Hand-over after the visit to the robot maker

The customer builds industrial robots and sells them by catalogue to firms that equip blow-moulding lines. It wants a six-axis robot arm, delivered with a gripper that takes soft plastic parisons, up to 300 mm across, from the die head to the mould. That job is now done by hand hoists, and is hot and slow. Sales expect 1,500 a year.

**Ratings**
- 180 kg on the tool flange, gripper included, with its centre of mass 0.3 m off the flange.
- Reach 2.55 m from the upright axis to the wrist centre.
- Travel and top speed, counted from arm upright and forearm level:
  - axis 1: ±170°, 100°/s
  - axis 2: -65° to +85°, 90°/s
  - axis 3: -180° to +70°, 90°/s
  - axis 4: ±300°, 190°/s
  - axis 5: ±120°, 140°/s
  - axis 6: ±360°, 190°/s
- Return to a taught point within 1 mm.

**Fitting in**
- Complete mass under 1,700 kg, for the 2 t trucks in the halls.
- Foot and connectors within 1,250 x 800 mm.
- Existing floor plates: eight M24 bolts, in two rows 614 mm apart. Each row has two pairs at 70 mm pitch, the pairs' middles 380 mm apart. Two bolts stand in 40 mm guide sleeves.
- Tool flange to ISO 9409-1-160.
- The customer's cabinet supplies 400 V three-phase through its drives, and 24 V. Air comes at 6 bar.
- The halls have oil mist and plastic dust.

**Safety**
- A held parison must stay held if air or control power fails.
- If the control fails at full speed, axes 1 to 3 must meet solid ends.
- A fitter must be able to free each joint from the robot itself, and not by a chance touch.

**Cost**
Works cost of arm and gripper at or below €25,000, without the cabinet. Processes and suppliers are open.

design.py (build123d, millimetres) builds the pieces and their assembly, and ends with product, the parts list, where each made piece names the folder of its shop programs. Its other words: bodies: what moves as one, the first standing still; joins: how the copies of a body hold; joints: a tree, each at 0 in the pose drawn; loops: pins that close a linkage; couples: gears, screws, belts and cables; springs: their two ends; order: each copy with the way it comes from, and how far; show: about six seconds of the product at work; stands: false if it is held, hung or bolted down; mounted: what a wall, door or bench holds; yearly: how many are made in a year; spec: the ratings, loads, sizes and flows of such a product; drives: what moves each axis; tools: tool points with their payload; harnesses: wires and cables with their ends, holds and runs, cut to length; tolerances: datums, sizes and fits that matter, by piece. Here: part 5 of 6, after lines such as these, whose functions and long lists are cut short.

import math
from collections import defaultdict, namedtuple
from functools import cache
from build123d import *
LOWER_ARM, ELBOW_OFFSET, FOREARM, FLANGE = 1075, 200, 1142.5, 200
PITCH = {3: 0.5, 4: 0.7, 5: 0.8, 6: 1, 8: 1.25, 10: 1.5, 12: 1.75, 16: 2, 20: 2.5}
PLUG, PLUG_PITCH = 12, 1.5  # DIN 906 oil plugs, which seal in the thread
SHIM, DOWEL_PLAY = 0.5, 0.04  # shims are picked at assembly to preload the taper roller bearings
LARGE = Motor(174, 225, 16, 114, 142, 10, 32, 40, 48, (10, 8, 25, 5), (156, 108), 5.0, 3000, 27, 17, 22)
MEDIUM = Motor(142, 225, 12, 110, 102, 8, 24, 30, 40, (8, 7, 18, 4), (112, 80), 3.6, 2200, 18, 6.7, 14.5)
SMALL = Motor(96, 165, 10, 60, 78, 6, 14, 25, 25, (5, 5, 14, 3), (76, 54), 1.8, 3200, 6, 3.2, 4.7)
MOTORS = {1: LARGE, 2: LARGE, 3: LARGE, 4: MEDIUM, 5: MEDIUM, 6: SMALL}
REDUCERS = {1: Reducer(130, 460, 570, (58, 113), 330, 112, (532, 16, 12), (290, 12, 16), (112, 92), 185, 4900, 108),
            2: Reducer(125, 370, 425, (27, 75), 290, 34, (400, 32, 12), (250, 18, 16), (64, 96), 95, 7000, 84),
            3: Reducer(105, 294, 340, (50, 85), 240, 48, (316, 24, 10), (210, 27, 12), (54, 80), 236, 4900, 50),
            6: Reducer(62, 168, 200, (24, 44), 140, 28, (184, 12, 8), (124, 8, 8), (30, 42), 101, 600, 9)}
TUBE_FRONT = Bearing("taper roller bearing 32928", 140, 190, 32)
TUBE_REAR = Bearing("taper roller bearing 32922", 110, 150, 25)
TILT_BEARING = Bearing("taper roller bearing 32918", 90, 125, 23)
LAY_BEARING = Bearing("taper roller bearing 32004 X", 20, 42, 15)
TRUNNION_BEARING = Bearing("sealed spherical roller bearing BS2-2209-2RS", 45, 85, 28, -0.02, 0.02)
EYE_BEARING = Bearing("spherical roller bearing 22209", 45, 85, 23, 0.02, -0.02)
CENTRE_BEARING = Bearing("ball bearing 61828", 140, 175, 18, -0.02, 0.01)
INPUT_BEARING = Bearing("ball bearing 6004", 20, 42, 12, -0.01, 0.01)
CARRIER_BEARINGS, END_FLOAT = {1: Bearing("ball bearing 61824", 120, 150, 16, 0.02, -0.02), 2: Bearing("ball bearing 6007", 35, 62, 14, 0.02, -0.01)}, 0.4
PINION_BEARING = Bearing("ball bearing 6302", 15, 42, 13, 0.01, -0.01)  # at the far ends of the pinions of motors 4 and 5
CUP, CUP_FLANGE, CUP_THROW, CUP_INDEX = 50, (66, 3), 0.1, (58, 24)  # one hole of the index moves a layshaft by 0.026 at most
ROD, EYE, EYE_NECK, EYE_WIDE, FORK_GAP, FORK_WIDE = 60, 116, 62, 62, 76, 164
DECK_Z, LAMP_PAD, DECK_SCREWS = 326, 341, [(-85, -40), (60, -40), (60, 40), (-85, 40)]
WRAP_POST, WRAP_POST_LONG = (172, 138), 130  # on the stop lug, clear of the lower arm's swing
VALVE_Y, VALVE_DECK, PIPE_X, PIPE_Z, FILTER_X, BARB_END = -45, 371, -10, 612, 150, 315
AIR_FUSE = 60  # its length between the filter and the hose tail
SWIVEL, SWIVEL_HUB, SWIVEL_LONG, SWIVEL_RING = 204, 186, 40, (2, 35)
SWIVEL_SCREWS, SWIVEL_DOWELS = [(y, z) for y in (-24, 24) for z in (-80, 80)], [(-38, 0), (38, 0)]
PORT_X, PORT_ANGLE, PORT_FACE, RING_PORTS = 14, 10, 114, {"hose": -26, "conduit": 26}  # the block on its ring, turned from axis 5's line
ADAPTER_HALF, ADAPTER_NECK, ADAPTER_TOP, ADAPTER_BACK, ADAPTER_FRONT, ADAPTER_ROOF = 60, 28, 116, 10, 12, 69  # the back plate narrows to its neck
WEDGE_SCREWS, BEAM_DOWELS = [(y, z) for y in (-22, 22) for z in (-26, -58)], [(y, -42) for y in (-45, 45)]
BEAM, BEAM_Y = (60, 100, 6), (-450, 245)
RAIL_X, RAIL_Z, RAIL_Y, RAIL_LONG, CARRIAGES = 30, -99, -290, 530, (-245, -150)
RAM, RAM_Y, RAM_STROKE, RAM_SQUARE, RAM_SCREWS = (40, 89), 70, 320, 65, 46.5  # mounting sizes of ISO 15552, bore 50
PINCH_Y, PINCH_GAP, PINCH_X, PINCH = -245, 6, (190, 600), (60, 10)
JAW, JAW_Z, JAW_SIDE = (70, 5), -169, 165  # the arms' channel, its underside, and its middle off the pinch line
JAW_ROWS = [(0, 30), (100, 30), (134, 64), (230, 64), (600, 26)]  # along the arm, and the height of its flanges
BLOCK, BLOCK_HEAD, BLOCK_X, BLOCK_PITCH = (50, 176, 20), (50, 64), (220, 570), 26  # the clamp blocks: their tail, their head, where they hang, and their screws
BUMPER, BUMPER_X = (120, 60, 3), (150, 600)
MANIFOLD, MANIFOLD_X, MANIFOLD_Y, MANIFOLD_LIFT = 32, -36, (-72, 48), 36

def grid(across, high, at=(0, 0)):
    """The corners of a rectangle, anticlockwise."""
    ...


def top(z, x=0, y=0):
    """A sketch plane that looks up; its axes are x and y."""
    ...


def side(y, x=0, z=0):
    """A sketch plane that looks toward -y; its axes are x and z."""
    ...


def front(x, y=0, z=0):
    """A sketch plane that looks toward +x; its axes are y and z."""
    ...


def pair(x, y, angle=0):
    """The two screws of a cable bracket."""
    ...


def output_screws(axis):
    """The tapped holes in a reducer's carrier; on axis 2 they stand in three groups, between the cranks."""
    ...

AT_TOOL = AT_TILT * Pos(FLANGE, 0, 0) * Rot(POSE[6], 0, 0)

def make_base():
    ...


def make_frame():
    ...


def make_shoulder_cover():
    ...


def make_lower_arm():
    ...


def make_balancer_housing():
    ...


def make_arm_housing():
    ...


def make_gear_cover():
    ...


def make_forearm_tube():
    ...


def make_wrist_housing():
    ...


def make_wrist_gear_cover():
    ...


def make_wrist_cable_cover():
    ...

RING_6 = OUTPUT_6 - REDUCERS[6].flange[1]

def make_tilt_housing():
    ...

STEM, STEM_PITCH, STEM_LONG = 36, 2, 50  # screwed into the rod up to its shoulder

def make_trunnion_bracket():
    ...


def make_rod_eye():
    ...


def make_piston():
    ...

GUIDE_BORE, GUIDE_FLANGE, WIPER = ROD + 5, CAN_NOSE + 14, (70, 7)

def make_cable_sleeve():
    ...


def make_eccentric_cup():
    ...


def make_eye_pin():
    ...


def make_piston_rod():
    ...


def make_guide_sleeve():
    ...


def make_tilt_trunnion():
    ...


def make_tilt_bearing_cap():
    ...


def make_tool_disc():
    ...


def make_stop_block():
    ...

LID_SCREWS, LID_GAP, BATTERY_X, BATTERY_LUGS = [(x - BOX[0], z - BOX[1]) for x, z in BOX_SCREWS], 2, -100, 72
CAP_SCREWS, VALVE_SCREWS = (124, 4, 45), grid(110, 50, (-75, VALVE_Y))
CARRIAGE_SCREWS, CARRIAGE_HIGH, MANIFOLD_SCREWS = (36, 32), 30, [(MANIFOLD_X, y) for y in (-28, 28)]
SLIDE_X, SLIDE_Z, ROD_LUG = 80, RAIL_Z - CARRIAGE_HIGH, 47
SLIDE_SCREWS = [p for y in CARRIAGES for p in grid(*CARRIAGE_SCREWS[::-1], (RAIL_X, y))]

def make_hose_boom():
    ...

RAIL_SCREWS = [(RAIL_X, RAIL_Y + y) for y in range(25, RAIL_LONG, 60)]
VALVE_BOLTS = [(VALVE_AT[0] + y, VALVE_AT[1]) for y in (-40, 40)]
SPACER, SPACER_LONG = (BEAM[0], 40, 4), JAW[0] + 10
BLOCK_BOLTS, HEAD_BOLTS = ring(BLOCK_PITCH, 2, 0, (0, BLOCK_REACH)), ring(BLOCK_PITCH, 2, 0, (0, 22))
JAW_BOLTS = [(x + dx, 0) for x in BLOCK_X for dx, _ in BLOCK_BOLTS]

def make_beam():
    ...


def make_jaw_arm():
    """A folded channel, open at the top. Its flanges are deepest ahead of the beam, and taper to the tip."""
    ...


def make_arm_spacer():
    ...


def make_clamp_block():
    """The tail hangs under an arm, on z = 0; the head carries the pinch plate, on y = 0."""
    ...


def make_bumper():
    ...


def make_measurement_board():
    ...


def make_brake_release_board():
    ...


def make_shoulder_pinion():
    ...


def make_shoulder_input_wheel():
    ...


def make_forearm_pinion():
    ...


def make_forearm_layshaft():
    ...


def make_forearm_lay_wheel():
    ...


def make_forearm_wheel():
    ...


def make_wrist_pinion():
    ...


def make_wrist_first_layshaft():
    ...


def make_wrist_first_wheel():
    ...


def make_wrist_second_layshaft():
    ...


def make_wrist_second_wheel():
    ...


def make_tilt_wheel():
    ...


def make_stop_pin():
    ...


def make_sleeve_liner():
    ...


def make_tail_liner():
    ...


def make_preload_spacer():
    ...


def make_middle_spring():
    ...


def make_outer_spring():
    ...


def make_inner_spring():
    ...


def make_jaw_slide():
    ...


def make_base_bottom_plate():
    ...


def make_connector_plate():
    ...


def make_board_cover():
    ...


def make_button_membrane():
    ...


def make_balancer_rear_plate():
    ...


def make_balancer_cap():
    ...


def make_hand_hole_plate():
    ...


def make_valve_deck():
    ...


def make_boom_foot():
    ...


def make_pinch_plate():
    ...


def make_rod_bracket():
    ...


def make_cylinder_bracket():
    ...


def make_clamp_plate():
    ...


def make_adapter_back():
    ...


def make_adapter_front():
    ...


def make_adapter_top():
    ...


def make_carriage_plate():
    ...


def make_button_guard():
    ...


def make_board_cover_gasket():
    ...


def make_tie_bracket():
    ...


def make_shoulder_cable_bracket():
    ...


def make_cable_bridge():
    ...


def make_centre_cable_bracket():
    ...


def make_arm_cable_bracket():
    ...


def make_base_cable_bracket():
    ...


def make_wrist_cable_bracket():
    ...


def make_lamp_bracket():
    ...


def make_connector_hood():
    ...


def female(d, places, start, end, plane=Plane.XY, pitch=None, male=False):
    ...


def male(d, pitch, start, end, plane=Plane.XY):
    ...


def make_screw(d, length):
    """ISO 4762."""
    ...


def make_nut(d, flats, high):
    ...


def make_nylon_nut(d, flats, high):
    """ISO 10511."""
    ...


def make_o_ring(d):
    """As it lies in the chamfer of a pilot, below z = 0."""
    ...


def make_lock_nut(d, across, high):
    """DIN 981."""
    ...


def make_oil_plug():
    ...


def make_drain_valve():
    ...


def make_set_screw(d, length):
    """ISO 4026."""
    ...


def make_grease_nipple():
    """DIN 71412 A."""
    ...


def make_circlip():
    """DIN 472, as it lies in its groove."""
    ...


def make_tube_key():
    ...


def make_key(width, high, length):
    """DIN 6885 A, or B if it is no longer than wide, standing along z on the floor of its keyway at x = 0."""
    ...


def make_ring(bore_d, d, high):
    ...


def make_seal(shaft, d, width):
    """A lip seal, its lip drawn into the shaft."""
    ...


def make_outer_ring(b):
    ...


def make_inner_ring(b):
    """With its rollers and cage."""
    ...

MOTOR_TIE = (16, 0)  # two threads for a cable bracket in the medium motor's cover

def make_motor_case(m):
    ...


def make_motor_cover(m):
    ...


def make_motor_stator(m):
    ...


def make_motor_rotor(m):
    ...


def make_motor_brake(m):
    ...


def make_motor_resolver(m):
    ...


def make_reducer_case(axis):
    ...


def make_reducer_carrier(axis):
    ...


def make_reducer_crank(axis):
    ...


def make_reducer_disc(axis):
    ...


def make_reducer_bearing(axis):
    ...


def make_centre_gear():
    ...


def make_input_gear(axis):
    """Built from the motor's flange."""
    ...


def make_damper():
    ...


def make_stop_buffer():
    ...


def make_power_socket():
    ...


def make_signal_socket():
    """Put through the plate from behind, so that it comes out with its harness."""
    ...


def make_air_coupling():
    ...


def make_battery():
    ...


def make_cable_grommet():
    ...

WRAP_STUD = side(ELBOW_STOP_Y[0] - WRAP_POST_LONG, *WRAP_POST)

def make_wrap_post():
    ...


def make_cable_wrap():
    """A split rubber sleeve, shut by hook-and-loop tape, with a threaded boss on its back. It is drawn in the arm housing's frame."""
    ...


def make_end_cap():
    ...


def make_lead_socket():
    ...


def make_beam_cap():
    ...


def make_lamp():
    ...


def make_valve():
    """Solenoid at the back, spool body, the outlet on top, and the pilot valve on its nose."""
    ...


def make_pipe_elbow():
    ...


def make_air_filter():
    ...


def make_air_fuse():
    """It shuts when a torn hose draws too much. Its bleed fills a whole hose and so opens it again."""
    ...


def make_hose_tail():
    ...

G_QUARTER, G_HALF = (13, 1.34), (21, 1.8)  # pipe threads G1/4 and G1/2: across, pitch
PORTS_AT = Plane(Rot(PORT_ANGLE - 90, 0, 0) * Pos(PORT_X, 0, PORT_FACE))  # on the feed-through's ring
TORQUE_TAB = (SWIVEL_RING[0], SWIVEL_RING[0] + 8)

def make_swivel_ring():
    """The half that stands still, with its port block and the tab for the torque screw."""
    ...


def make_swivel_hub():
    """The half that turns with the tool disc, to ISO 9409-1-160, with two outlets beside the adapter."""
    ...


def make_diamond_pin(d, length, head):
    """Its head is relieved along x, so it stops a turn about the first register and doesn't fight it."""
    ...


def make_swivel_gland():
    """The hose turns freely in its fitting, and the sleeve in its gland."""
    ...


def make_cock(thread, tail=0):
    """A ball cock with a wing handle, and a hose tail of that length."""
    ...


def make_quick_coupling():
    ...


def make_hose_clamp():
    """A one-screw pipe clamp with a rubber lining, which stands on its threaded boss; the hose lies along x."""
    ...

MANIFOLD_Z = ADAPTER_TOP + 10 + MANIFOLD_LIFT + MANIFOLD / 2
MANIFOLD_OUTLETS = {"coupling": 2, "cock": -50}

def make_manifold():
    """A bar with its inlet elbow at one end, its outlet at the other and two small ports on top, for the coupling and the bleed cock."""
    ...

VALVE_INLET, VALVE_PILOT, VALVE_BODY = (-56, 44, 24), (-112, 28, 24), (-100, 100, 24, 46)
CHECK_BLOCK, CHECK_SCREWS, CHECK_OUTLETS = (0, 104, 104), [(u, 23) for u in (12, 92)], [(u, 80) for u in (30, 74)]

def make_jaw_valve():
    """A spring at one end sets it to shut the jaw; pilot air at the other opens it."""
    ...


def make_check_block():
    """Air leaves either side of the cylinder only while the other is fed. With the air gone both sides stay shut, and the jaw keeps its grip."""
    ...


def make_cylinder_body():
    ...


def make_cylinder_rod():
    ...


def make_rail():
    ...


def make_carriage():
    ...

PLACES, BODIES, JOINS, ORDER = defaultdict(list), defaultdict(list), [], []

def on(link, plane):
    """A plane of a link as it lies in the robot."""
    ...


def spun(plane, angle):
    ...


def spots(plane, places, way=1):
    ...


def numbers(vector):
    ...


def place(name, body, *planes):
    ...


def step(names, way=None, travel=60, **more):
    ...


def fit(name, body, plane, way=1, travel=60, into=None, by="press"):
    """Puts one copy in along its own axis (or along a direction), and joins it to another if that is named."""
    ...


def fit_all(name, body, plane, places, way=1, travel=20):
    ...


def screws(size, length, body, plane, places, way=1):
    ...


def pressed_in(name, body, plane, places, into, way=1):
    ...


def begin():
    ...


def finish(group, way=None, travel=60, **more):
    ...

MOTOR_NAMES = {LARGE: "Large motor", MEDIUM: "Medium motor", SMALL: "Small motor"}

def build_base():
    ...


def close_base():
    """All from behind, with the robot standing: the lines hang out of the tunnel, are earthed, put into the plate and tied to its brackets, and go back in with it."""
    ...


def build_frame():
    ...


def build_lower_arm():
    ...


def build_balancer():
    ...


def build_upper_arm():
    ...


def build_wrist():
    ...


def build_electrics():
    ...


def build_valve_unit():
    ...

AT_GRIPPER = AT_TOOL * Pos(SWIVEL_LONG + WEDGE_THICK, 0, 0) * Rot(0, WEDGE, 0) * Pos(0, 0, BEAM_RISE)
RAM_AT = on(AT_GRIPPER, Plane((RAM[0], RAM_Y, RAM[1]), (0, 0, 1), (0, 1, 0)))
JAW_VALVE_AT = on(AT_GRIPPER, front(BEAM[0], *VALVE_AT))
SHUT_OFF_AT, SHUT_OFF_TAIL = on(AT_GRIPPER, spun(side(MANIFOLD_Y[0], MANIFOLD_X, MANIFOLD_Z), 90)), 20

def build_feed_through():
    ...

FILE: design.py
def clamp_blocks(body, way):
    """Two blocks with their pinch plate, hung under the arm on that side of the pinch line."""
    faces = [on(AT_GRIPPER, spun(top(JAW_Z, x, PINCH_Y + way * (PINCH_GAP / 2 + PINCH[1])), 90 - 90 * way)) for x in BLOCK_X]
    begin()
    fit("Pinch plate", body, on(AT_GRIPPER, side(PINCH_Y + way * (PINCH_GAP + PINCH[1]) / 2 + PINCH[1] / 2, 0, JAW_Z + HEAD_BOLTS[0][1])), None)
    for face in faces:
        fit("Clamp block", body, face, face.y_dir, 20)
        screws(8, 60, body, on(face.location, side(BLOCK_HEAD[0])), HEAD_BOLTS, -1)
    finish(f"{body} clamp blocks", -faces[0].z_dir, 80)
    screws(8, 16, body, on(AT_GRIPPER, top(JAW_Z + JAW[1], 0, PINCH_Y + way * JAW_SIDE)), JAW_BOLTS)


def build_gripper():
    """Adapter, frame and jaw are each MIG-welded and then zinc-plated."""
    g = lambda plane: on(AT_GRIPPER, plane)
    ahead, up, face = g(front(0)).z_dir, g(top(0)), on(AT_TOOL, front(SWIVEL_LONG))
    begin()
    back = fit("Adapter back", "tool", face, None)
    seat = fit("Adapter front", "tool", g(front(-ADAPTER_FRONT)), into=back, by="weld")
    roof = fit("Adapter top", "tool", up.offset(ADAPTER_TOP), into=seat, by="weld")
    JOINS.append([roof, back, "weld"])
    pressed_in("Dowel 10x16", "tool", g(front(-10)), BEAM_DOWELS, seat)
    finish("adapter", face.z_dir)
    fit_all("Screw M10x25", "tool", face.offset(ADAPTER_BACK), SWIVEL_SCREWS, travel=90)
    begin()
    beam = fit("Beam", "tool", AT_GRIPPER, None)
    spacer = fit("Arm spacer", "tool", g(top(JAW_Z + JAW_ROWS[0][1] + SPACER[1] / 2, BEAM[0] / 2, PINCH_Y - JAW_SIDE)), -1, into=beam, by="weld")
    arm = fit("Jaw arm", "tool", g(top(JAW_Z, 0, PINCH_Y - JAW_SIDE)), -1, into=spacer, by="weld")
    fit("Bumper", "tool", g(top(JAW_Z + BUMPER[1] / 2, 0, PINCH_Y - JAW_SIDE - (JAW[0] + BUMPER[0]) / 2)), -up.y_dir, into=arm, by="weld")
    fit("Cylinder bracket", "tool", g(side(RAM_Y + 12)), up.z_dir, into=beam, by="weld")
    finish("gripper frame", ahead)
    fit_all("Screw M10x20", "tool", g(front(BEAM[2])), WEDGE_SCREWS, travel=90)
    fit("Beam cap", "tool", g(side(BEAM_Y[0], BEAM[0] / 2, -BEAM[1] / 2)), into=beam)
    under = lambda y: g(Plane((RAIL_X, y, RAIL_Z), (0, 1, 0), (0, 0, -1)))
    fit("Rail", "tool", under(RAIL_Y))
    fit_all("Screw M5x16", "tool", up.offset(RAIL_Z - 9), RAIL_SCREWS, -1, 40)
    for y in CARRIAGES:
        fit("Carriage", "jaw", under(y), up.y_dir, RAIL_Y + RAIL_LONG - y + 50)
    clamp_blocks("tool", -1)
    step(place("Cylinder body", "tool", RAM_AT) + place("Cylinder rod", "jaw", RAM_AT), -RAM_AT.z_dir, 90)
    screws(8, 25, "tool", RAM_AT.offset(12), grid(RAM_SCREWS, RAM_SCREWS))
    fit("Rod nut", "jaw", RAM_AT.offset(ROD_LUG - 8), travel=35)
    begin()
    plate = fit("Carriage plate", "jaw", up.offset(SLIDE_Z - 10), None)
    slide = fit("Jaw slide", "jaw", g(front(SLIDE_X)), up.z_dir, into=plate, by="weld")
    fit("Jaw arm", "jaw", g(top(JAW_Z, 0, PINCH_Y + JAW_SIDE)), -1, into=plate, by="weld")
    fit("Rod bracket", "jaw", g(side(RAM_Y + ROD_LUG + 10)), -ahead, into=slide, by="weld")
    finish("moving jaw", path=[numbers(up.y_dir * 30), numbers(ahead * 150)])
    fit_all("Washer M5", "jaw", up.offset(SLIDE_Z - 10), SLIDE_SCREWS, -1)
    screws(5, 16, "jaw", up.offset(SLIDE_Z - 11), SLIDE_SCREWS, -1)
    fit("Rod nut", "jaw", RAM_AT.offset(ROD_LUG + 10), travel=30)  # the two nuts set the closed gap
    clamp_blocks("jaw", 1)
    begin()
    fit("Jaw valve", "tool", JAW_VALVE_AT, None)
    fit("Check block", "tool", JAW_VALVE_AT, up.z_dir, 20)
    fit_all("Screw M5x30", "tool", on(JAW_VALVE_AT.location, side(VALVE_BODY[2] + 20)), CHECK_SCREWS, -1, 90)
    finish("jaw valve", ahead)
    screws(6, 55, "tool", g(front(BEAM[0] + VALVE_BODY[3])), VALVE_BOLTS)
    deck = up.offset(MANIFOLD_Z + MANIFOLD / 2)
    fit_all("Manifold spacer", "tool", up.offset(ADAPTER_TOP + 10), MANIFOLD_SCREWS)
    fit("Manifold", "tool", AT_GRIPPER, up.z_dir, 20)
    screws(6, 80, "tool", deck, MANIFOLD_SCREWS)
    fit_all("Quick coupling", "tool", deck, [(MANIFOLD_X, MANIFOLD_OUTLETS["coupling"])])
    fit("Bleed cock", "tool", spun(spots(deck, [(MANIFOLD_X, MANIFOLD_OUTLETS["cock"])])[0], 0), travel=14)
    fit("Shut-off cock", "tool", SHUT_OFF_AT, travel=14)


build_base()
build_frame()
build_balancer()
build_lower_arm()
build_upper_arm()
build_wrist()
build_valve_unit()
build_electrics()
close_base()
build_feed_through()
build_gripper()


def copies(name, piece):
    return [at * piece for at in PLACES[name]]


if __name__ == "__main__":
    assembly = Compound(children=[
        *copies("Base", make_base()),  # Base
        *copies("Reducer 1 centre gear", make_centre_gear()),  # Reducer 1 centre gear
        *copies("Reducer 1 case", make_reducer_case(1)),  # Reducer 1 case
        *copies("Reducer 1 bearing", make_reducer_bearing(1)),  # Reducer 1 bearing
        *copies("Reducer 1 carrier", make_reducer_carrier(1)),  # Reducer 1 carrier
        *copies("Reducer 1 crank", make_reducer_crank(1)),  # Reducer 1 crank
        *copies("Reducer 1 disc", make_reducer_disc(1)),  # Reducer 1 disc
        *copies("Reducer 1 gear bearing outer ring", make_outer_ring(CARRIER_BEARINGS[1])),  # Reducer 1 gear bearing outer ring
        *copies("Reducer 1 gear bearing inner ring", make_inner_ring(CARRIER_BEARINGS[1])),  # Reducer 1 gear bearing inner ring
        *copies("Lock washer M16", make_ring(17, 24, 2)),  # Lock washer M16
        *copies("Screw M16x60", make_screw(16, 60)),  # Screw M16x60
        *copies("O-ring 110", make_o_ring(110)),  # O-ring 110
        *copies("Cable sleeve", make_cable_sleeve()),  # Cable sleeve
        *copies("Sleeve liner", make_sleeve_liner()),  # Sleeve liner
        *copies("Screw M6x20", make_screw(6, 20)),  # Screw M6x20
        *copies("Tie bracket", make_tie_bracket()),  # Tie bracket
        *copies("Screw M6x12", make_screw(6, 12)),  # Screw M6x12
        *copies("Stop pin", make_stop_pin()),  # Stop pin
        *copies("Set screw M10x20", make_set_screw(10, 20)),  # Set screw M10x20
        *copies("Screw M6x10", make_screw(6, 10)),  # Screw M6x10
        *copies("Connector plate", make_connector_plate()),  # Connector plate
        *copies("Power socket", make_power_socket()),  # Power socket
        *copies("Screw M4x10", make_screw(4, 10)),  # Screw M4x10
        *copies("Signal socket", make_signal_socket()),  # Signal socket
        *copies("Socket nut", make_nut(25, 30, 5)),  # Socket nut
        *copies("Air coupling", make_air_coupling()),  # Air coupling
        *copies("Bulkhead nut", make_nut(20, 24, 4)),  # Bulkhead nut
        *copies("Base cable bracket", make_base_cable_bracket()),  # Base cable bracket
        *copies("Screw M6x16", make_screw(6, 16)),  # Screw M6x16
        *copies("Connector hood", make_connector_hood()),  # Connector hood
        *copies("Base bottom plate", make_base_bottom_plate()),  # Base bottom plate
        *copies("Screw M8x20", make_screw(8, 20)),  # Screw M8x20
        *copies("Frame", make_frame()),  # Frame
        *copies("Seal 110x160x13", make_seal(110, 160, 13)),  # Seal 110x160x13
        *copies("Centre bearing outer ring", make_outer_ring(CENTRE_BEARING)),  # Centre bearing outer ring
        *copies("Centre bearing inner ring", make_inner_ring(CENTRE_BEARING)),  # Centre bearing inner ring
        *copies("O-ring 460", make_o_ring(460)),  # O-ring 460
        *copies("Dowel 10x24", make_ring(0, 10.01, 24)),  # Dowel 10x24
        *copies("Stop block", make_stop_block()),  # Stop block
        *copies("Screw M12x80", make_screw(12, 80)),  # Screw M12x80
        *copies("Lock washer M12", make_ring(13, 18, 1.5)),  # Lock washer M12
        *copies("Oil plug", make_oil_plug()),  # Oil plug
        *copies("Large motor case", make_motor_case(LARGE)),  # Large motor case
        *copies("Large motor cover", make_motor_cover(LARGE)),  # Large motor cover
        *copies("Large motor stator", make_motor_stator(LARGE)),  # Large motor stator
        *copies("Large motor brake", make_motor_brake(LARGE)),  # Large motor brake
        *copies("Large motor resolver", make_motor_resolver(LARGE)),  # Large motor resolver
        *copies("Large motor rotor", make_motor_rotor(LARGE)),  # Large motor rotor
        *copies("Large motor bearing", make_ring(LARGE.shaft + 0.04, 2.2 * LARGE.shaft, 10)),  # Large motor bearing
        *copies("Large motor seal", make_seal(LARGE.shaft, LARGE.shaft + 16, 7)),  # Large motor seal
        *copies("O-ring 114", make_o_ring(114)),  # O-ring 114
        *copies("Reducer 1 input gear", make_input_gear(1)),  # Reducer 1 input gear
        *copies("Key 10x8x25", make_key(10, 8, 25)),  # Key 10x8x25
        *copies("Screw M10x30", make_screw(10, 30)),  # Screw M10x30
        *copies("Shoulder cable bracket", make_shoulder_cable_bracket()),  # Shoulder cable bracket
        *copies("Reducer 2 input gear", make_input_gear(2)),  # Reducer 2 input gear
        *copies("O-ring 370", make_o_ring(370)),  # O-ring 370
        *copies("Reducer 2 case", make_reducer_case(2)),  # Reducer 2 case
        *copies("Reducer 2 bearing", make_reducer_bearing(2)),  # Reducer 2 bearing
        *copies("Reducer 2 carrier", make_reducer_carrier(2)),  # Reducer 2 carrier
        *copies("Reducer 2 crank", make_reducer_crank(2)),  # Reducer 2 crank
        *copies("Reducer 2 disc", make_reducer_disc(2)),  # Reducer 2 disc
        *copies("Reducer 2 gear bearing outer ring", make_outer_ring(CARRIER_BEARINGS[2])),  # Reducer 2 gear bearing outer ring
        *copies("Reducer 2 gear bearing inner ring", make_inner_ring(CARRIER_BEARINGS[2])),  # Reducer 2 gear bearing inner ring
        *copies("Screw M12x70", make_screw(12, 70)),  # Screw M12x70
        *copies("Key 8x7x18", make_key(8, 7, 18)),  # Key 8x7x18
        *copies("Shoulder input wheel", make_shoulder_input_wheel()),  # Shoulder input wheel
        *copies("Input bearing outer ring", make_outer_ring(INPUT_BEARING)),  # Input bearing outer ring
        *copies("Input bearing inner ring", make_inner_ring(INPUT_BEARING)),  # Input bearing inner ring
        *copies("O-ring 336", make_o_ring(336)),  # O-ring 336
        *copies("Shoulder cover", make_shoulder_cover()),  # Shoulder cover
        *copies("Drain valve", make_drain_valve()),  # Drain valve
        *copies("Screw M10x25", make_screw(10, 25)),  # Screw M10x25
        *copies("Shoulder pinion", make_shoulder_pinion()),  # Shoulder pinion
        *copies("Balancer housing", make_balancer_housing()),  # Balancer housing
        *copies("Guide sleeve", make_guide_sleeve()),  # Guide sleeve

        *copies("Guide bush", make_ring(ROD + 0.03, GUIDE_BORE + 0.09, 40)),  # Guide bush
        *copies("Outer spring", make_outer_spring()),  # Outer spring
        *copies("Middle spring", make_middle_spring()),  # Middle spring
        *copies("Inner spring", make_inner_spring()),  # Inner spring
        *copies("Piston rod", make_piston_rod()),  # Piston rod
        *copies("Piston", make_piston()),  # Piston
        *copies("Lock nut KM9", make_lock_nut(45, 65, 10)),  # Lock nut KM9
        *copies("Rod wiper", make_seal(ROD, *WIPER)),  # Rod wiper
        *copies("Balancer rear plate", make_balancer_rear_plate()),  # Balancer rear plate
        *copies("Screw M12x30", make_screw(12, 30)),  # Screw M12x30
        *copies("Trunnion bearing outer ring", make_outer_ring(TRUNNION_BEARING)),  # Trunnion bearing outer ring
        *copies("Trunnion bearing inner ring", make_inner_ring(TRUNNION_BEARING)),  # Trunnion bearing inner ring
        *copies("Circlip 85", make_circlip()),  # Circlip 85
        *copies("Grease nipple", make_grease_nipple()),  # Grease nipple
        *copies("Trunnion bracket", make_trunnion_bracket()),  # Trunnion bracket
        *copies("End cap", make_end_cap()),  # End cap
        *copies("Centre cable bracket", make_centre_cable_bracket()),  # Centre cable bracket
        *copies("Lower arm", make_lower_arm()),  # Lower arm
        *copies("Rod eye", make_rod_eye()),  # Rod eye
        *copies("Eye bearing outer ring", make_outer_ring(EYE_BEARING)),  # Eye bearing outer ring
        *copies("Eye bearing inner ring", make_inner_ring(EYE_BEARING)),  # Eye bearing inner ring
        *copies("Seal 55x85x8", make_seal(55, 85, 8)),  # Seal 55x85x8
        *copies("Set screw M6x6", make_set_screw(6, 6)),  # Set screw M6x6
        *copies("Seal 45x75x8", make_seal(45, 75, 8)),  # Seal 45x75x8
        *copies("Eye pin", make_eye_pin()),  # Eye pin
        *copies("Washer M8", make_ring(8.4, 24, 2)),  # Washer M8
        *copies("Screw M8x16", make_screw(8, 16)),  # Screw M8x16
        *copies("Screw M16x55", make_screw(16, 55)),  # Screw M16x55
        *copies("Stop buffer", make_stop_buffer()),  # Stop buffer
        *copies("Balancer cap", make_balancer_cap()),  # Balancer cap
        *copies("Arm cable bracket", make_arm_cable_bracket()),  # Arm cable bracket
        *copies("Screw M6x25", make_screw(6, 25)),  # Screw M6x25
        *copies("Damper", make_damper()),  # Damper
        *copies("Arm housing", make_arm_housing()),  # Arm housing
        *copies("Front tube bearing outer ring", make_outer_ring(TUBE_FRONT)),  # Front tube bearing outer ring
        *copies("Front tube bearing inner ring", make_inner_ring(TUBE_FRONT)),  # Front tube bearing inner ring
        *copies("Seal 160x190x15", make_seal(160, 190, 15)),  # Seal 160x190x15
        *copies("Forearm tube", make_forearm_tube()),  # Forearm tube
        *copies("Preload spacer", make_preload_spacer()),  # Preload spacer
        *copies("Dowel 3x8", make_ring(0, 3.01, 8)),  # Dowel 3x8
        *copies("Eccentric cup", make_eccentric_cup()),  # Eccentric cup
        *copies("Rear tube bearing outer ring", make_outer_ring(TUBE_REAR)),  # Rear tube bearing outer ring
        *copies("Rear tube bearing inner ring", make_inner_ring(TUBE_REAR)),  # Rear tube bearing inner ring
        *copies("Layshaft bearing outer ring", make_outer_ring(LAY_BEARING)),  # Layshaft bearing outer ring
        *copies("Layshaft bearing inner ring", make_inner_ring(LAY_BEARING)),  # Layshaft bearing inner ring
        *copies("Key 28x10x34", make_tube_key()),  # Key 28x10x34
        *copies("Forearm wheel", make_forearm_wheel()),  # Forearm wheel
        *copies("Lock nut KM18", make_lock_nut(90, 120, 16)),  # Lock nut KM18
        *copies("Forearm layshaft", make_forearm_layshaft()),  # Forearm layshaft
        *copies("Key 8x7x28", make_key(8, 7, 28)),  # Key 8x7x28
        *copies("Forearm lay wheel", make_forearm_lay_wheel()),  # Forearm lay wheel
        *copies("Layshaft shim", make_ring(35, CUP - 0.4, SHIM)),  # Layshaft shim
        *copies("Dowel 6x16", make_ring(0, 6.01, 16)),  # Dowel 6x16
        *copies("Gear cover", make_gear_cover()),  # Gear cover
        *copies("Pinion bearing outer ring", make_outer_ring(PINION_BEARING)),  # Pinion bearing outer ring
        *copies("Pinion bearing inner ring", make_inner_ring(PINION_BEARING)),  # Pinion bearing inner ring
        *copies("Screw M8x35", make_screw(8, 35)),  # Screw M8x35
        *copies("Seal 75x95x10", make_seal(75, 95, 10)),  # Seal 75x95x10
        *copies("Tail liner", make_tail_liner()),  # Tail liner
        *copies("Medium motor case", make_motor_case(MEDIUM)),  # Medium motor case
        *copies("Medium motor cover", make_motor_cover(MEDIUM)),  # Medium motor cover
        *copies("Medium motor stator", make_motor_stator(MEDIUM)),  # Medium motor stator
        *copies("Medium motor brake", make_motor_brake(MEDIUM)),  # Medium motor brake
        *copies("Medium motor resolver", make_motor_resolver(MEDIUM)),  # Medium motor resolver
        *copies("Medium motor rotor", make_motor_rotor(MEDIUM)),  # Medium motor rotor
        *copies("Medium motor bearing", make_ring(MEDIUM.shaft + 0.04, 2.2 * MEDIUM.shaft, 10)),  # Medium motor bearing
        *copies("Medium motor seal", make_seal(MEDIUM.shaft, MEDIUM.shaft + 16, 7)),  # Medium motor seal
        *copies("Forearm pinion", make_forearm_pinion()),  # Forearm pinion
        *copies("Screw M8x25", make_screw(8, 25)),  # Screw M8x25
        *copies("O-ring 294", make_o_ring(294)),  # O-ring 294
        *copies("Reducer 3 case", make_reducer_case(3)),  # Reducer 3 case
        *copies("Reducer 3 bearing", make_reducer_bearing(3)),  # Reducer 3 bearing
        *copies("Reducer 3 carrier", make_reducer_carrier(3)),  # Reducer 3 carrier
        *copies("Reducer 3 crank", make_reducer_crank(3)),  # Reducer 3 crank
        *copies("Reducer 3 disc", make_reducer_disc(3)),  # Reducer 3 disc
        *copies("Screw M10x50", make_screw(10, 50)),  # Screw M10x50
        *copies("Reducer 3 input gear", make_input_gear(3)),  # Reducer 3 input gear
        *copies("Cable bridge", make_cable_bridge()),  # Cable bridge
        *copies("Boom foot", make_boom_foot()),  # Boom foot
        *copies("Hose boom", make_hose_boom()),  # Hose boom
        *copies("Lamp bracket", make_lamp_bracket()),  # Lamp bracket
        *copies("Signal lamp", make_lamp()),  # Signal lamp
        *copies("Lamp nut", make_nut(12, 17, 5)),  # Lamp nut
        *copies("Screw M12x50", make_screw(12, 50)),  # Screw M12x50
        *copies("Wrist housing", make_wrist_housing()),  # Wrist housing
        *copies("Tilt housing", make_tilt_housing()),  # Tilt housing
        *copies("O-ring 168", make_o_ring(168)),  # O-ring 168
        *copies("Reducer 6 case", make_reducer_case(6)),  # Reducer 6 case
        *copies("Reducer 6 bearing", make_reducer_bearing(6)),  # Reducer 6 bearing
        *copies("Reducer 6 carrier", make_reducer_carrier(6)),  # Reducer 6 carrier
        *copies("Reducer 6 crank", make_reducer_crank(6)),  # Reducer 6 crank
        *copies("Reducer 6 disc", make_reducer_disc(6)),  # Reducer 6 disc
        *copies("Small motor case", make_motor_case(SMALL)),  # Small motor case
        *copies("Small motor cover", make_motor_cover(SMALL)),  # Small motor cover
        *copies("Small motor stator", make_motor_stator(SMALL)),  # Small motor stator
        *copies("Small motor brake", make_motor_brake(SMALL)),  # Small motor brake
        *copies("Small motor resolver", make_motor_resolver(SMALL)),  # Small motor resolver
        *copies("Small motor rotor", make_motor_rotor(SMALL)),  # Small motor rotor
        *copies("Small motor bearing", make_ring(SMALL.shaft + 0.04, 2.2 * SMALL.shaft, 10)),  # Small motor bearing
        *copies("Small motor seal", make_seal(SMALL.shaft, SMALL.shaft + 16, 7)),  # Small motor seal
        *copies("O-ring 60", make_o_ring(60)),  # O-ring 60
        *copies("Reducer 6 input gear", make_input_gear(6)),  # Reducer 6 input gear
        *copies("Key 5x5x14", make_key(5, 5, 14)),  # Key 5x5x14
        *copies("Seal 90x110x7", make_seal(90, 110, 7)),  # Seal 90x110x7
        *copies("Tilt bearing outer ring", make_outer_ring(TILT_BEARING)),  # Tilt bearing outer ring
        *copies("Tilt bearing inner ring", make_inner_ring(TILT_BEARING)),  # Tilt bearing inner ring
        *copies("Dowel 12x32", make_ring(0, 12.01, 32)),  # Dowel 12x32
        *copies("Tilt wheel", make_tilt_wheel()),  # Tilt wheel
        *copies("Screw M10x70", make_screw(10, 70)),  # Screw M10x70
        *copies("Tilt shim", make_ring(90.2, 110, SHIM)),  # Tilt shim
        *copies("Tilt trunnion", make_tilt_trunnion()),  # Tilt trunnion
        *copies("Screw M6x50", make_screw(6, 50)),  # Screw M6x50
        *copies("Tilt bearing cap", make_tilt_bearing_cap()),  # Tilt bearing cap
        *copies("Wrist first layshaft", make_wrist_first_layshaft()),  # Wrist first layshaft
        *copies("Key 8x7x20", make_key(8, 7, 20)),  # Key 8x7x20
        *copies("Wrist first wheel", make_wrist_first_wheel()),  # Wrist first wheel
        *copies("Wrist second layshaft", make_wrist_second_layshaft()),  # Wrist second layshaft
        *copies("Key 14x9x14", make_key(14, 9, 14)),  # Key 14x9x14
        *copies("Wrist second wheel", make_wrist_second_wheel()),  # Wrist second wheel
        *copies("Wrist pinion", make_wrist_pinion()),  # Wrist pinion
        *copies("Wrist gear cover", make_wrist_gear_cover()),  # Wrist gear cover
        *copies("Lead socket", make_lead_socket()),  # Lead socket
        *copies("Tool disc", make_tool_disc()),  # Tool disc
        *copies("Deck spacer", make_ring(10.5, 22, VALVE_DECK - DECK_Z)),  # Deck spacer
        *copies("Valve deck", make_valve_deck()),  # Valve deck
        *copies("Screw M10x65", make_screw(10, 65)),  # Screw M10x65
        *copies("Wrap post", make_wrap_post()),  # Wrap post
        *copies("Cable wrap", make_cable_wrap()),  # Cable wrap
        *copies("Air valve", make_valve()),  # Air valve
        *copies("Pipe elbow", make_pipe_elbow()),  # Pipe elbow
        *copies("Air filter", make_air_filter()),  # Air filter
        *copies("Air fuse", make_air_fuse()),  # Air fuse
        *copies("Hose tail", make_hose_tail()),  # Hose tail
        *copies("Measurement board", make_measurement_board()),  # Measurement board
        *copies("Screw M4x8", make_screw(4, 8)),  # Screw M4x8
        *copies("Cable grommet", make_cable_grommet()),  # Cable grommet
        *copies("Board cover gasket", make_board_cover_gasket()),  # Board cover gasket
        *copies("Gasket stop", make_ring(6.4, 9, LID_GAP)),  # Gasket stop
        *copies("Board cover", make_board_cover()),  # Board cover
        *copies("Stud M3x16", make_ring(0, 3, 16)),  # Stud M3x16
        *copies("Stud M4x12", make_ring(0, 4, 12)),  # Stud M4x12
        *copies("Button membrane", make_button_membrane()),  # Button membrane
        *copies("Button guard", make_button_guard()),  # Button guard
        *copies("Battery", make_battery()),  # Battery
        *copies("Nut M4", make_nylon_nut(4, 7, 5)),  # Nut M4
        *copies("Board spacer", make_ring(3.2, 6, 7)),  # Board spacer
        *copies("Brake release board", make_brake_release_board()),  # Brake release board
        *copies("Nut M3", make_nylon_nut(3, 5.5, 4)),  # Nut M3
        *copies("Hand hole plate", make_hand_hole_plate()),  # Hand hole plate
        *copies("Wrist cable bracket", make_wrist_cable_bracket()),  # Wrist cable bracket
        *copies("Screw M5x10", make_screw(5, 10)),  # Screw M5x10
        *copies("Wrist cable cover", make_wrist_cable_cover()),  # Wrist cable cover
        *copies("Beam", make_beam()),  # Beam
        *copies("Jaw arm", make_jaw_arm()),  # Jaw arm
        *copies("Bumper", make_bumper()),  # Bumper
        *copies("Cylinder bracket", make_cylinder_bracket()),  # Cylinder bracket
        *copies("Screw M10x20", make_screw(10, 20)),  # Screw M10x20
        *copies("Beam cap", make_beam_cap()),  # Beam cap
        *copies("Pinch plate", make_pinch_plate()),  # Pinch plate
        *copies("Screw M8x12", make_screw(8, 12)),  # Screw M8x12
        *copies("Manifold", make_manifold()),  # Manifold
        *copies("Check block", make_check_block()),  # Check block
        *copies("Cylinder body", make_cylinder_body()),  # Cylinder body
        *copies("Cylinder rod", make_cylinder_rod()),  # Cylinder rod
        *copies("Rail", make_rail()),  # Rail
        *copies("Screw M5x16", make_screw(5, 16)),  # Screw M5x16
        *copies("Carriage", make_carriage()),  # Carriage
        *copies("Rod nut", make_nut(16, 24, 8)),  # Rod nut
        *copies("Jaw slide", make_jaw_slide()),  # Jaw slide
        *copies("Rod bracket", make_rod_bracket()),  # Rod bracket
        *copies("Washer M5", make_ring(5.3, 10, 1)),  # Washer M5
        *copies("Clamp plate", make_clamp_plate()),  # Clamp plate
        *copies("Hose clamp", make_hose_clamp()),  # Hose clamp
        *copies("Feed-through hub", make_swivel_hub()),  # Feed-through hub
        *copies("Feed-through ring", make_swivel_ring()),  # Feed-through ring
        *copies("Torque sleeve", make_ring(8.4, 16, FLANGE + TORQUE_TAB[0] - RING_6)),  # Torque sleeve
        *copies("Screw M8x100", make_screw(8, 100)),  # Screw M8x100
        *copies("Swivel gland", make_swivel_gland()),  # Swivel gland
        *copies("Bleed cock", make_cock(G_QUARTER)),  # Bleed cock
        *copies("Adapter back", make_adapter_back()),  # Adapter back
        *copies("Adapter front", make_adapter_front()),  # Adapter front
        *copies("Adapter top", make_adapter_top()),  # Adapter top
        *copies("Dowel 10x16", make_ring(0, 10.01, 16)),  # Dowel 10x16
        *copies("Diamond pin 10x24", make_diamond_pin(10, 24, 9)),  # Diamond pin 10x24
        *copies("Arm spacer", make_arm_spacer()),  # Arm spacer
        *copies("Clamp block", make_clamp_block()),  # Clamp block
        *copies("Screw M8x60", make_screw(8, 60)),  # Screw M8x60
        *copies("Carriage plate", make_carriage_plate()),  # Carriage plate
        *copies("Jaw valve", make_jaw_valve()),  # Jaw valve
        *copies("Screw M5x30", make_screw(5, 30)),  # Screw M5x30
        *copies("Screw M6x55", make_screw(6, 55)),  # Screw M6x55
        *copies("Manifold spacer", make_ring(6.4, 16, MANIFOLD_LIFT)),  # Manifold spacer
        *copies("Screw M6x80", make_screw(6, 80)),  # Screw M6x80
        *copies("Quick coupling", make_quick_coupling()),  # Quick coupling
        *copies("Shut-off cock", make_cock(G_HALF, SHUT_OFF_TAIL)),  # Shut-off cock
    ])


# ---------------------------------------------------------------- Pieces

IRON, CAST_ALLOY, GEAR_STEEL, SHEET = "ductile iron", "aluminium A356", "case-hardening steel 16MnCr5", "mild steel S235"
PLATE_STEEL = "structural steel S355"
ORANGE, ZINC, BLACK_STEEL = "#e8690f paint", "zinc steel", "blackened steel"
CYLINDER, GUIDE_RAIL = "tie-rod air cylinder ISO 15552, bore 50, stroke 320", "profile rail and carriage 20, standard, 530 long, 17.8 kN"
FEED_THROUGH = "rotary air feed-through for ISO 9409-1-160: two ways G1/2, 10 bar, 1500 N m of tilting moment"


def made(folder, material, finish, threads=None):
    return {"folder": folder, "material": material, "finish": finish, **({"threads": threads} if threads else {})}


def unit(name, material="steel", finish="steel", grams=None, threads=None):
    return {"bought": name, "material": material, "finish": finish, **({"grams": round(grams)} if grams else {}), **({"threads": threads} if threads else {})}


def bearing_ring(b):
    return unit(f"{b.name}, {b.bore} x {b.d} x {b.width}", "bearing steel 100Cr6", "ground steel")


# The large screws are painted over with the robot.
PAINTED = ("M12x70", "M12x80", "M16x55", "M12x50", "M10x25", "M10x30", "M16x60", "M8x35", "M10x50", "M12x30")
SCREWS = {name: {"bought": "ISO4762 " + name.split()[1], "finish": ORANGE if name.split()[1] in PAINTED else BLACK_STEEL} for name in PLACES if name.startswith("Screw")}

# The parts of the bought units: material, finish and share of the unit's mass
MOTOR_SHARES = {"case": ("aluminium", ORANGE, 0.39), "cover": ("aluminium", ORANGE, 0.034), "stator": ("copper", "copper", 0.32), "rotor": ("steel", "steel", 0.15),
                "brake": ("steel", BLACK_STEEL, 0.08), "resolver": ("steel", "brass", 0.01), "bearing": ("steel", "ground steel", 0.006), "seal": ("rubber NBR", "black rubber", 0.0005)}
MOTOR_PIECES = {f"{name} {part}": unit(f"AC servo motor 400 V, {m.torque} N m and {m.amps} A at standstill, {m.kw} kW at {m.rpm} rpm, with 24 V spring brake and resolver",
                                       material, finish, 1000 * m.kg * share, female(6, pair(*MOTOR_TIE), -m.length, 11 - m.length) if (m, part) == (MEDIUM, "cover") else None)
                for m, name in MOTOR_NAMES.items() for part, (material, finish, share) in MOTOR_SHARES.items()}
REDUCER_SHARES = {"case": 0.33, "carrier": 0.33, "disc": 0.12, "crank": 0.014, "bearing": 0.022, "input gear": 0, "centre gear": 0.06, "gear bearing outer ring": 0, "gear bearing inner ring": 0}
REDUCER_PIECES = {f"Reducer {axis} {part}": unit(f"two-stage cycloidal reducer, {r.ratio} to 1, {r.torque} N m, with main bearings and input gear", "steel",
                                                 ORANGE if part == "case" else "steel", 1000 * r.kg * share * (0.945 if axis == 1 else 1),
                                                 female(r.output[2], output_screws(axis), 0, 3 - round(0.3 * r.length)) if part == "carrier" else None)
                  for axis, r in REDUCERS.items() for part, share in REDUCER_SHARES.items() if f"Reducer {axis} {part}" in PLACES}


PIECES = {
    "Base": made("base", IRON, ORANGE),
    "Cable sleeve": made("cable_sleeve", "steel C45", "steel"),
    "Sleeve liner": made("sleeve_liner", "acetal (POM)", "white plastic"),
    "Tie bracket": made("tie_bracket", PLATE_STEEL, ZINC),
    "Stop pin": made("stop_pin", PLATE_STEEL, ORANGE),
    "Connector plate": made("connector_plate", SHEET, ZINC),
    "Connector hood": made("connector_hood", SHEET, ORANGE),
    "Frame": made("frame", IRON, ORANGE),
    "Stop block": made("stop_block", "steel C45", ORANGE),
    "Shoulder cable bracket": made("shoulder_cable_bracket", PLATE_STEEL, ORANGE),
    "Shoulder input wheel": made("shoulder_input_wheel", GEAR_STEEL, "steel"),
    "Shoulder cover": made("shoulder_cover", IRON, ORANGE),
    "Shoulder pinion": made("shoulder_pinion", GEAR_STEEL, "steel"),
    "Balancer housing": made("balancer_housing", IRON, ORANGE),
    "Guide sleeve": made("guide_sleeve", IRON, ORANGE),
    "Outer spring": made("outer_spring", "spring steel", BLACK_STEEL),
    "Middle spring": made("middle_spring", "spring steel", BLACK_STEEL),
    "Inner spring": made("inner_spring", "spring steel", BLACK_STEEL),
    "Piston rod": made("piston_rod", "alloy steel 42CrMo4", "chrome", female(STEM, [(0, 0)], -EYE_NECK, -EYE_NECK - STEM_LONG - 2, pitch=STEM_PITCH)),
    "Piston": made("piston", IRON, "grey paint"),
    "Balancer rear plate": made("balancer_rear_plate", PLATE_STEEL, ORANGE),
    "Trunnion bracket": made("trunnion_bracket", IRON, ORANGE),
    "Centre cable bracket": made("centre_cable_bracket", PLATE_STEEL, ZINC),
    "Lower arm": made("lower_arm", IRON, ORANGE),
    "Rod eye": made("rod_eye", IRON, ORANGE, male(STEM, STEM_PITCH, -EYE_NECK - 6, -EYE_NECK - STEM_LONG, front(0))),
    "Eye pin": made("eye_pin", "alloy steel 42CrMo4", ORANGE),
    "Balancer cap": made("balancer_cap", SHEET, ORANGE),
    "Arm cable bracket": made("arm_cable_bracket", PLATE_STEEL, ZINC),
    "Arm housing": made("arm_housing", IRON, ORANGE),
    "Forearm tube": made("forearm_tube", IRON, ORANGE),
    "Preload spacer": made("preload_spacer", "steel C45", "steel"),
    "Eccentric cup": made("eccentric_cup", "steel C45", "steel"),
    "Tail liner": made("tail_liner", "acetal (POM)", "black plastic"),
    "Forearm wheel": made("forearm_wheel", GEAR_STEEL, "steel"),
    "Forearm layshaft": made("forearm_layshaft", GEAR_STEEL, "steel"),
    "Forearm lay wheel": made("forearm_lay_wheel", GEAR_STEEL, "steel"),
    "Gear cover": made("gear_cover", CAST_ALLOY, ORANGE),
    "Forearm pinion": made("forearm_pinion", GEAR_STEEL, "steel"),
    "Cable bridge": made("cable_bridge", PLATE_STEEL, ZINC),
    "Lamp bracket": made("lamp_bracket", PLATE_STEEL, "black paint"),
    "Wrist housing": made("wrist_housing", IRON, ORANGE),
    "Tilt housing": made("tilt_housing", IRON, ORANGE),
    "Tilt wheel": made("tilt_wheel", GEAR_STEEL, "steel"),
    "Tilt trunnion": made("tilt_trunnion", "steel C45", BLACK_STEEL),
    "Wrist first layshaft": made("wrist_first_layshaft", GEAR_STEEL, "steel"),
    "Wrist first wheel": made("wrist_first_wheel", GEAR_STEEL, "steel"),
    "Wrist second layshaft": made("wrist_second_layshaft", GEAR_STEEL, "steel"),
    "Wrist second wheel": made("wrist_second_wheel", GEAR_STEEL, "steel"),
    "Wrist pinion": made("wrist_pinion", GEAR_STEEL, "steel"),
    "Wrist gear cover": made("wrist_gear_cover", CAST_ALLOY, ORANGE),
    "Tool disc": made("tool_disc", "steel C45", BLACK_STEEL),
    "Valve deck": made("valve_deck", SHEET, "black paint"),
    "Measurement board": made("measurement_board", "FR4", "green"),
    "Board cover gasket": made("board_cover_gasket", "foam", "black rubber"),
    "Board cover": made("board_cover", SHEET, ORANGE),
    "Button membrane": made("button_membrane", "rubber NBR", "black rubber"),
    "Button guard": made("button_guard", SHEET, "black paint"),
    "Brake release board": made("brake_release_board", "FR4", "green"),
    "Hand hole plate": made("hand_hole_plate", SHEET, ZINC),
    "Wrist cable cover": made("wrist_cable_cover", CAST_ALLOY, ORANGE),
    "Adapter back": made("adapter_back", PLATE_STEEL, ZINC),
    "Beam": made("beam", SHEET, ZINC),
    "Jaw arm": made("jaw_arm", PLATE_STEEL, ZINC),
    "Bumper": made("bumper", SHEET, ZINC),
    "Cylinder bracket": made("cylinder_bracket", PLATE_STEEL, ZINC),
    "Adapter front": made("adapter_front", PLATE_STEEL, ZINC),
    "Pinch plate": made("pinch_plate", "aluminium 6061-T6", "anodised aluminium"),
    "Jaw slide": made("jaw_slide", PLATE_STEEL, ZINC),
    "Rod bracket": made("rod_bracket", PLATE_STEEL, ZINC),
    "Base cable bracket": made("base_cable_bracket", PLATE_STEEL, ZINC),
    "Wrist cable bracket": made("wrist_cable_bracket", PLATE_STEEL, ZINC),
    "Tilt bearing cap": made("tilt_bearing_cap", "steel C45", BLACK_STEEL),
    "Boom foot": made("boom_foot", PLATE_STEEL, ZINC),
    "Hose boom": made("hose_boom", SHEET, ZINC),
    "Base bottom plate": made("base_bottom_plate", SHEET, ZINC),
    "Adapter top": made("adapter_top", PLATE_STEEL, ZINC),
    "Arm spacer": made("arm_spacer", SHEET, ZINC),
    "Carriage plate": made("carriage_plate", PLATE_STEEL, ZINC),
    "Clamp block": made("clamp_block", "aluminium 6061-T6", "anodised aluminium"),
    "Clamp plate": made("clamp_plate", PLATE_STEEL, ORANGE),
    "Lock washer M16": unit("serrated lock washer 17 x 24 x 2", "steel", BLACK_STEEL),
    "O-ring 110": unit("O-ring 109 x 1.5, NBR 70", "rubber NBR", "black rubber"),
    "Set screw M10x20": {"bought": "ISO4026 M10x20", "finish": BLACK_STEEL},
    "Power socket": unit("heavy-duty modular connector, size 24 B bulkhead housing with leading PE contact and PE rail: 9 contacts 690 V 40 A, 12 of 500 V 16 A, and a module apart for 24 V",
                         "aluminium", "grey paint", 380),
    "Signal socket": unit("circular panel socket M23, rear mounting M25 x 1.5, 12 contacts 8 A", "brass", "nickel", 70, male(25, 1.5, 0, 14)),
    "Socket nut": unit("lock nut M25 x 1.5", "brass", "nickel", threads=female(25, [(0, 0)], 0, 5, pitch=1.5)),
    "Air coupling": unit("self-sealing bulkhead air coupling M20 x 1.5 for 14 mm hose", "brass", "nickel", 70, male(20, 1.5, 0, -12)),
    "Bulkhead nut": unit("lock nut M20 x 1.5", "brass", "nickel", threads=female(20, [(0, 0)], 0, 4, pitch=1.5)),
    "Seal 110x160x13": unit("rotary shaft seal 110 x 160 x 13, type A, nbr", "rubber NBR", "black rubber"),
    "Centre bearing outer ring": bearing_ring(CENTRE_BEARING),
    "Centre bearing inner ring": bearing_ring(CENTRE_BEARING),
    "O-ring 460": unit("O-ring 455 x 2, NBR 70", "rubber NBR", "black rubber"),
    "Dowel 10x24": unit("hardened dowel pin ISO 8734 10 m6 x 24"),
    "Lock washer M12": unit("serrated lock washer 13 x 18 x 1.5", "steel", ORANGE),
    "Oil plug": unit("taper screw plug DIN906 M12x1.5, steel, hexagon socket 6", "steel", ORANGE, 7, male(PLUG, PLUG_PITCH, 0, -10)),
    "Drain valve": unit("oil drain valve M12 x 1.5 with dust cap", "steel", "black plastic", 60, male(PLUG, PLUG_PITCH, 0, -10)),
    "O-ring 114": unit("O-ring 113 x 1.5, NBR 70", "rubber NBR", "black rubber"),
    "Key 10x8x25": unit("round-ended shaft key 10 x 8, 25 long, to DIN 6885"),
    "O-ring 370": unit("O-ring 366 x 2, NBR 70", "rubber NBR", "black rubber"),
    "Key 8x7x18": unit("round-ended shaft key 8 x 7, 18 long, to DIN 6885"),
    "Input bearing outer ring": bearing_ring(INPUT_BEARING),
    "Input bearing inner ring": bearing_ring(INPUT_BEARING),
    "O-ring 336": unit("O-ring 333 x 2, NBR 70", "rubber NBR", "black rubber"),
    "Guide bush": unit("wrapped plain bush 60 x 65 x 40, PTFE lined", "bronze", "bronze"),
    "Lock nut KM9": unit("self-locking slotted nut KM9, M45 x 1.5", threads=female(45, [(0, 0)], 0, 10, pitch=1.5)),
    "Trunnion bearing outer ring": bearing_ring(TRUNNION_BEARING),
    "Trunnion bearing inner ring": bearing_ring(TRUNNION_BEARING),
    "End cap": unit("sealing end cap 85 x 8", "rubber NBR", ORANGE, 60),
    "Circlip 85": unit("bore circlip DIN 472 85 x 3, groove 88.5 x 3.15", "spring steel", BLACK_STEEL),
    "Grease nipple": unit("cone-head grease nipple M8 x 1, to DIN 71412", "steel", ZINC, threads=male(8, 1, 0, -5.5)),
    "Rod wiper": unit("metal-cased rod wiper 60 x 70 x 7, nbr", "rubber NBR", "black rubber"),
    "Eye bearing outer ring": bearing_ring(EYE_BEARING),
    "Eye bearing inner ring": bearing_ring(EYE_BEARING),
    "Seal 55x85x8": unit("rotary shaft seal 55 x 85 x 8, type A, nbr", "rubber NBR", "black rubber"),
    "Seal 45x75x8": unit("rotary shaft seal 45 x 75 x 8, type A, nbr", "rubber NBR", "black rubber"),
    "Set screw M6x6": {"bought": "ISO4026 M6x6", "finish": BLACK_STEEL},
    "Washer M8": unit("large washer 8.4 x 24 x 2", "steel", ZINC),
    "Stop buffer": unit("polyurethane buffer 50 x 36 x 16, 95 Shore A, on a steel insert", "TPE", "black rubber", 65),
    "Damper": unit("rubber buffer pad 50 x 60 x 18 with steel insert", "rubber NR", "black rubber", 80),
    "Front tube bearing outer ring": bearing_ring(TUBE_FRONT),
    "Front tube bearing inner ring": bearing_ring(TUBE_FRONT),
    "Seal 160x190x15": unit("rotary shaft seal 160 x 190 x 15, type A, nbr", "rubber NBR", "black rubber"),
    "Rear tube bearing outer ring": bearing_ring(TUBE_REAR),
    "Rear tube bearing inner ring": bearing_ring(TUBE_REAR),
    "Layshaft bearing outer ring": bearing_ring(LAY_BEARING),
    "Layshaft bearing inner ring": bearing_ring(LAY_BEARING),
    "Key 28x10x34": unit("shaft key 28 x 10, low form, 34 long with rounded corners, to DIN 6885"),
    "Dowel 3x8": unit("hardened dowel pin ISO 8734 3 m6 x 8"),
    "Lock nut KM18": unit("self-locking slotted nut KM18, M90 x 2", threads=female(90, [(0, 0)], 0, 16, pitch=2)),
    "Key 8x7x28": unit("round-ended shaft key 8 x 7, 28 long, to DIN 6885"),
    "Layshaft shim": unit("steel shim ring 35 x 50 x 0.5"),
    "Dowel 6x16": unit("hardened dowel pin ISO 8734 6 m6 x 16"),
    "Pinion bearing outer ring": bearing_ring(PINION_BEARING),
    "Pinion bearing inner ring": bearing_ring(PINION_BEARING),
    "Seal 75x95x10": unit("rotary shaft seal 75 x 95 x 10, type A, nbr", "rubber NBR", "black rubber"),
    "O-ring 294": unit("O-ring 291 x 2, NBR 70", "rubber NBR", "black rubber"),
    "Signal lamp": unit("LED signal lamp 24 V 1 W, M12 x 1.5", "PC", "#f2c200 plastic", 25, male(12, 1.5, 0, -12)),
    "Lamp nut": unit("thin nut M12 x 1.5", "brass", "nickel", threads=female(12, [(0, 0)], 0, 5, pitch=1.5)),
    "O-ring 168": unit("O-ring 166 x 1.5, NBR 70", "rubber NBR", "black rubber"),
    "O-ring 60": unit("O-ring 59 x 1.5, NBR 70", "rubber NBR", "black rubber"),
    "Key 5x5x14": unit("round-ended shaft key 5 x 5, 14 long, to DIN 6885"),
    "Seal 90x110x7": unit("rotary shaft seal 90 x 110 x 7, type A, nbr", "rubber NBR", "black rubber"),
    "Tilt bearing outer ring": bearing_ring(TILT_BEARING),
    "Tilt bearing inner ring": bearing_ring(TILT_BEARING),
    "Dowel 12x32": unit("hardened dowel pin ISO 8734 12 m6 x 32"),
    "Tilt shim": unit("shim ring DIN 988 90 x 110 x 0.5"),
    "Key 8x7x20": unit("round-ended shaft key 8 x 7, 20 long, to DIN 6885"),
    "Key 14x9x14": unit("square-ended shaft key 14 x 9, 14 long, to DIN 6885"),
    "Lead socket": unit("M12 socket in a screw-down housing with strain relief: S-coded 630 V for power, 12 contacts for signals", "brass", "nickel", 45),
    "Deck spacer": unit("spacer sleeve 10.5 x 22 x 45", "steel", ZINC),
    "Air valve": unit("3/2 solenoid air valve G1, 24 V 5 W, with a flanged-on 3/2 pilot valve, 24 V 2 W, and a 2 mm throttle in the pilot valve's hose fitting", "aluminium", "aluminium", 3400,
                      female(8, [(x, y - VALVE_Y) for x, y in VALVE_SCREWS], 0, 18) + female(33, [(PIPE_X, 0)], 112, 94, pitch=2.3)),
    "Pipe elbow": unit("pipe elbow R1 with two nipples", "steel", ZINC, 900,
                       male(33, 2.3, 0, -16) + male(33, 2.3, 0, 16, front(FILTER_X - 45 - PIPE_X, 0, PIPE_Z - VALVE_DECK - 5 - 112))),
    "Air filter": unit("air line filter G1 with bowl", "aluminium", "#2c2c30 paint", 900,
                       female(33, [(0, 0)], -45, -27, front(0), 2.3) + female(33, [(0, 0)], 45, 27, front(0), 2.3)),
    "Air fuse": unit("air fuse G1/2 with R1 inlet and bleed, 10 bar, shuts at 1200 l/min of free air", "aluminium", "aluminium", 170,
                     male(33, 2.3, 0, -16) + female(G_HALF[0], [(0, 0)], AIR_FUSE, AIR_FUSE - 14, pitch=G_HALF[1])),
    "Hose tail": unit("hose tail R1/2 with strainer, push-in fitting for 16 mm hose and gland for sleeve 40", "steel", ZINC, 280, male(*G_HALF, 0, -12)),
    "Wrap post": unit("hexagon stand-off 13 x 130 with two M8 studs", "steel", ORANGE, threads=male(8, PITCH[8], 0, -12) + male(8, PITCH[8], WRAP_POST_LONG, WRAP_POST_LONG + 10)),
    "Cable wrap": unit("split three-way cable holder with hook-and-loop wrap and M8 boss", "rubber EPDM", "#55575a rubber", 110, female(8, [(0, 0)], 0, 11, WRAP_STUD)),
    "Cable grommet": unit("split cable entry grommet for a 76 x 40 window", "rubber EPDM", "black rubber"),
    "Gasket stop": unit("spacer ring 6.4 x 9 x 2", "steel", ZINC),
    "Stud M3x16": {"bought": "STUD M3x16"},
    "Stud M4x12": {"bought": "STUD M4x12"},
    "Battery": unit("primary lithium battery pack 7.2 V 10.8 Ah with fuse, diodes, leads and two steel-bushed lugs", "plastic", "blue plastic", 210),
    "Nut M4": {"bought": "ISO10511 M4"},
    "Board spacer": unit("spacer sleeve 3.2 x 6 x 7", "brass", "nickel"),
    "Nut M3": {"bought": "ISO10511 M3"},
    "Beam cap": unit("ribbed insert for 100 x 60 x 6 tube", "LDPE", "grey plastic"),
    "Hose clamp": unit("one-screw pipe clamp 38 to 43 with rubber lining and M8 boss", "steel", ZINC, 75, female(8, [(0, 0)], 0, 9)),
    "Feed-through hub": unit(FEED_THROUGH, "aluminium", "dark grey anodised aluminium", 3200, female(10, SWIVEL_SCREWS, SWIVEL_LONG, SWIVEL_LONG - 18, front(0))),
    "Feed-through ring": unit(FEED_THROUGH, "aluminium", "black anodised aluminium", 900, female(G_HALF[0], [(0, y) for y in RING_PORTS.values()], 0, -14, PORTS_AT, G_HALF[1])),
    "Torque sleeve": unit("spacer sleeve 8.4 x 16 x 76", "steel", BLACK_STEEL),
    "Swivel gland": unit("swivel hose fitting R1/2 on ball bearings, with gland for sleeve 40", "steel", ZINC, 240, male(*G_HALF, 0, -12)),
    "Bleed cock": unit("ball cock R1/4 with wing handle, 16 bar", "brass", "nickel", 110, male(*G_QUARTER, 0, -10)),
    "Shut-off cock": unit("ball cock R1/2 with wing handle and hose tail, 16 bar", "brass", "nickel", 260, male(*G_HALF, 0, -10)),
    "Quick coupling": unit("self-sealing air coupling R1/4, 16 bar", "aluminium", "#6fa8dc anodised aluminium", 50, male(*G_QUARTER, 0, -10)),
    "Dowel 10x16": unit("hardened dowel pin ISO 8734 10 m6 x 16"),
    "Diamond pin 10x24": unit("hardened diamond locating pin 10 x 24, shank m6, head g6"),
    "Manifold spacer": unit("spacer sleeve 6.4 x 16 x 36", "steel", ZINC),
    "Manifold": unit("air manifold with inlet fitting for 16 mm hose, one G1/2 and two G1/4 ports", "aluminium", "aluminium", 280,
                     female(G_QUARTER[0], [(MANIFOLD_X, y) for y in MANIFOLD_OUTLETS.values()], 0, -12, top(MANIFOLD_Z + MANIFOLD / 2), G_QUARTER[1])
                     + female(G_HALF[0], [(MANIFOLD_X, MANIFOLD_Z)], 0, -12, side(MANIFOLD_Y[0]), G_HALF[1])),
    "Jaw valve": unit("5/2 air valve G1/2, air-piloted, with spring return and silencers", "aluminium", "aluminium", 1100, female(5, CHECK_SCREWS, -VALVE_BODY[2], 12 - VALVE_BODY[2], side(0))),
    "Check block": unit("double pilot-operated check valve block with hand release and two hose fittings, 10 bar", "aluminium", "dark grey anodised aluminium", 750),
    "Cylinder body": unit(CYLINDER, "aluminium", "anodised aluminium", 1650, female(8, grid(RAM_SCREWS, RAM_SCREWS), 0, -16)),
    "Cylinder rod": unit(CYLINDER, "steel", "chrome", 1070, male(16, 1.5, 37, 69)),
    "Rail": unit(GUIDE_RAIL, grams=1170),
    "Carriage": unit(GUIDE_RAIL, grams=300, threads=female(5, grid(*CARRIAGE_SCREWS), CARRIAGE_HIGH, CARRIAGE_HIGH - 6)),
    "Rod nut": unit("thin nut M16 x 1.5", "steel", ZINC, threads=female(16, [(0, 0)], 0, 8, pitch=1.5)),
    "Washer M5": {"bought": "ISO7089 M5"},
    **SCREWS, **MOTOR_PIECES, **REDUCER_PIECES,
}

# ---------------------------------------------------------------- Wiring
# The cabinet, which is left out, holds the drives and the stop circuit: its two contactors cut the 400 V and RELEASE.
#   400 V three-phase, one drive a motor: 17 A to motors 1 to 3, 6.7 A to 4 and 5, 3.2 A to 6; by the power socket and "Power".
#     Each motor has a sheathed 600/1000 V torsion cable of its own, with ETFE cores, good for 360 degrees a metre. Axis 1 twists 0.9 m of it, axis 4 the 1.0 m that lies along the tube.
#   +24V, 4 A at most, fused in the cabinet and again for each brake and the electronics: the measurement board and the brake buttons; by the signal socket and "Signals".
#   RELEASE, 24 V 3.6 A: all six brakes, by the brake release board's diodes and two cores of each motor's signal cable.
#   VBAT, 7.2 V: keeps the turn counts; the board sleeps between readings, at about 1 mA.
#   PE: from the power socket's leading contact to its housing and PE rail; from the rail one wire to the base, and a core of each motor's cable to that motor and its link.
#   The resolvers end on the measurement board, which reports on RS-485; the motors' PTCs lie in one chain to the cabinet. Each screen's drain is crimped in with its cable's first GND.
#   LAMP, 24 V 0.05 A, and AIR, 24 V 0.2 A: cabinet outputs to the lamp and the air valve; by the socket's 24 V module and a screened cable each in "Power".
#   OPEN, 24 V 0.1 A: likewise to the pilot valve, whose air shifts the gripper's valve through "Hose package". Without it the jaw is shut. No wire goes to the gripper.
MOTOR_CORES = {LARGE: 4, MEDIUM: 1, SMALL: 0.5}
BRAKE_AMPS = {1: 0.75, 2: 0.75, 3: 0.75, 4: 0.5, 5: 0.5, 6: 0.35}
CABINET_NETS = ["+24V", "GND", "RELEASE", "GND", "BUS_A", "BUS_B", "PTC0", "PTC6"]
BRAKE_NETS = ["+24V", "GND", "RELEASE", *(f"BRAKE{k}" for k in MOTORS), "GND"]
COLOURS = ["white", "brown", "green", "yellow", "grey", "pink", "blue", "red", "black", "violet"]


def motor_nets(axis):
    return [f"EXC{1 + (axis > 3)}", "GND", f"SIN{axis}", "GND", f"COS{axis}", "GND", f"BRAKE{axis}", "GND", f"PTC{axis - 1}", f"PTC{axis}"]
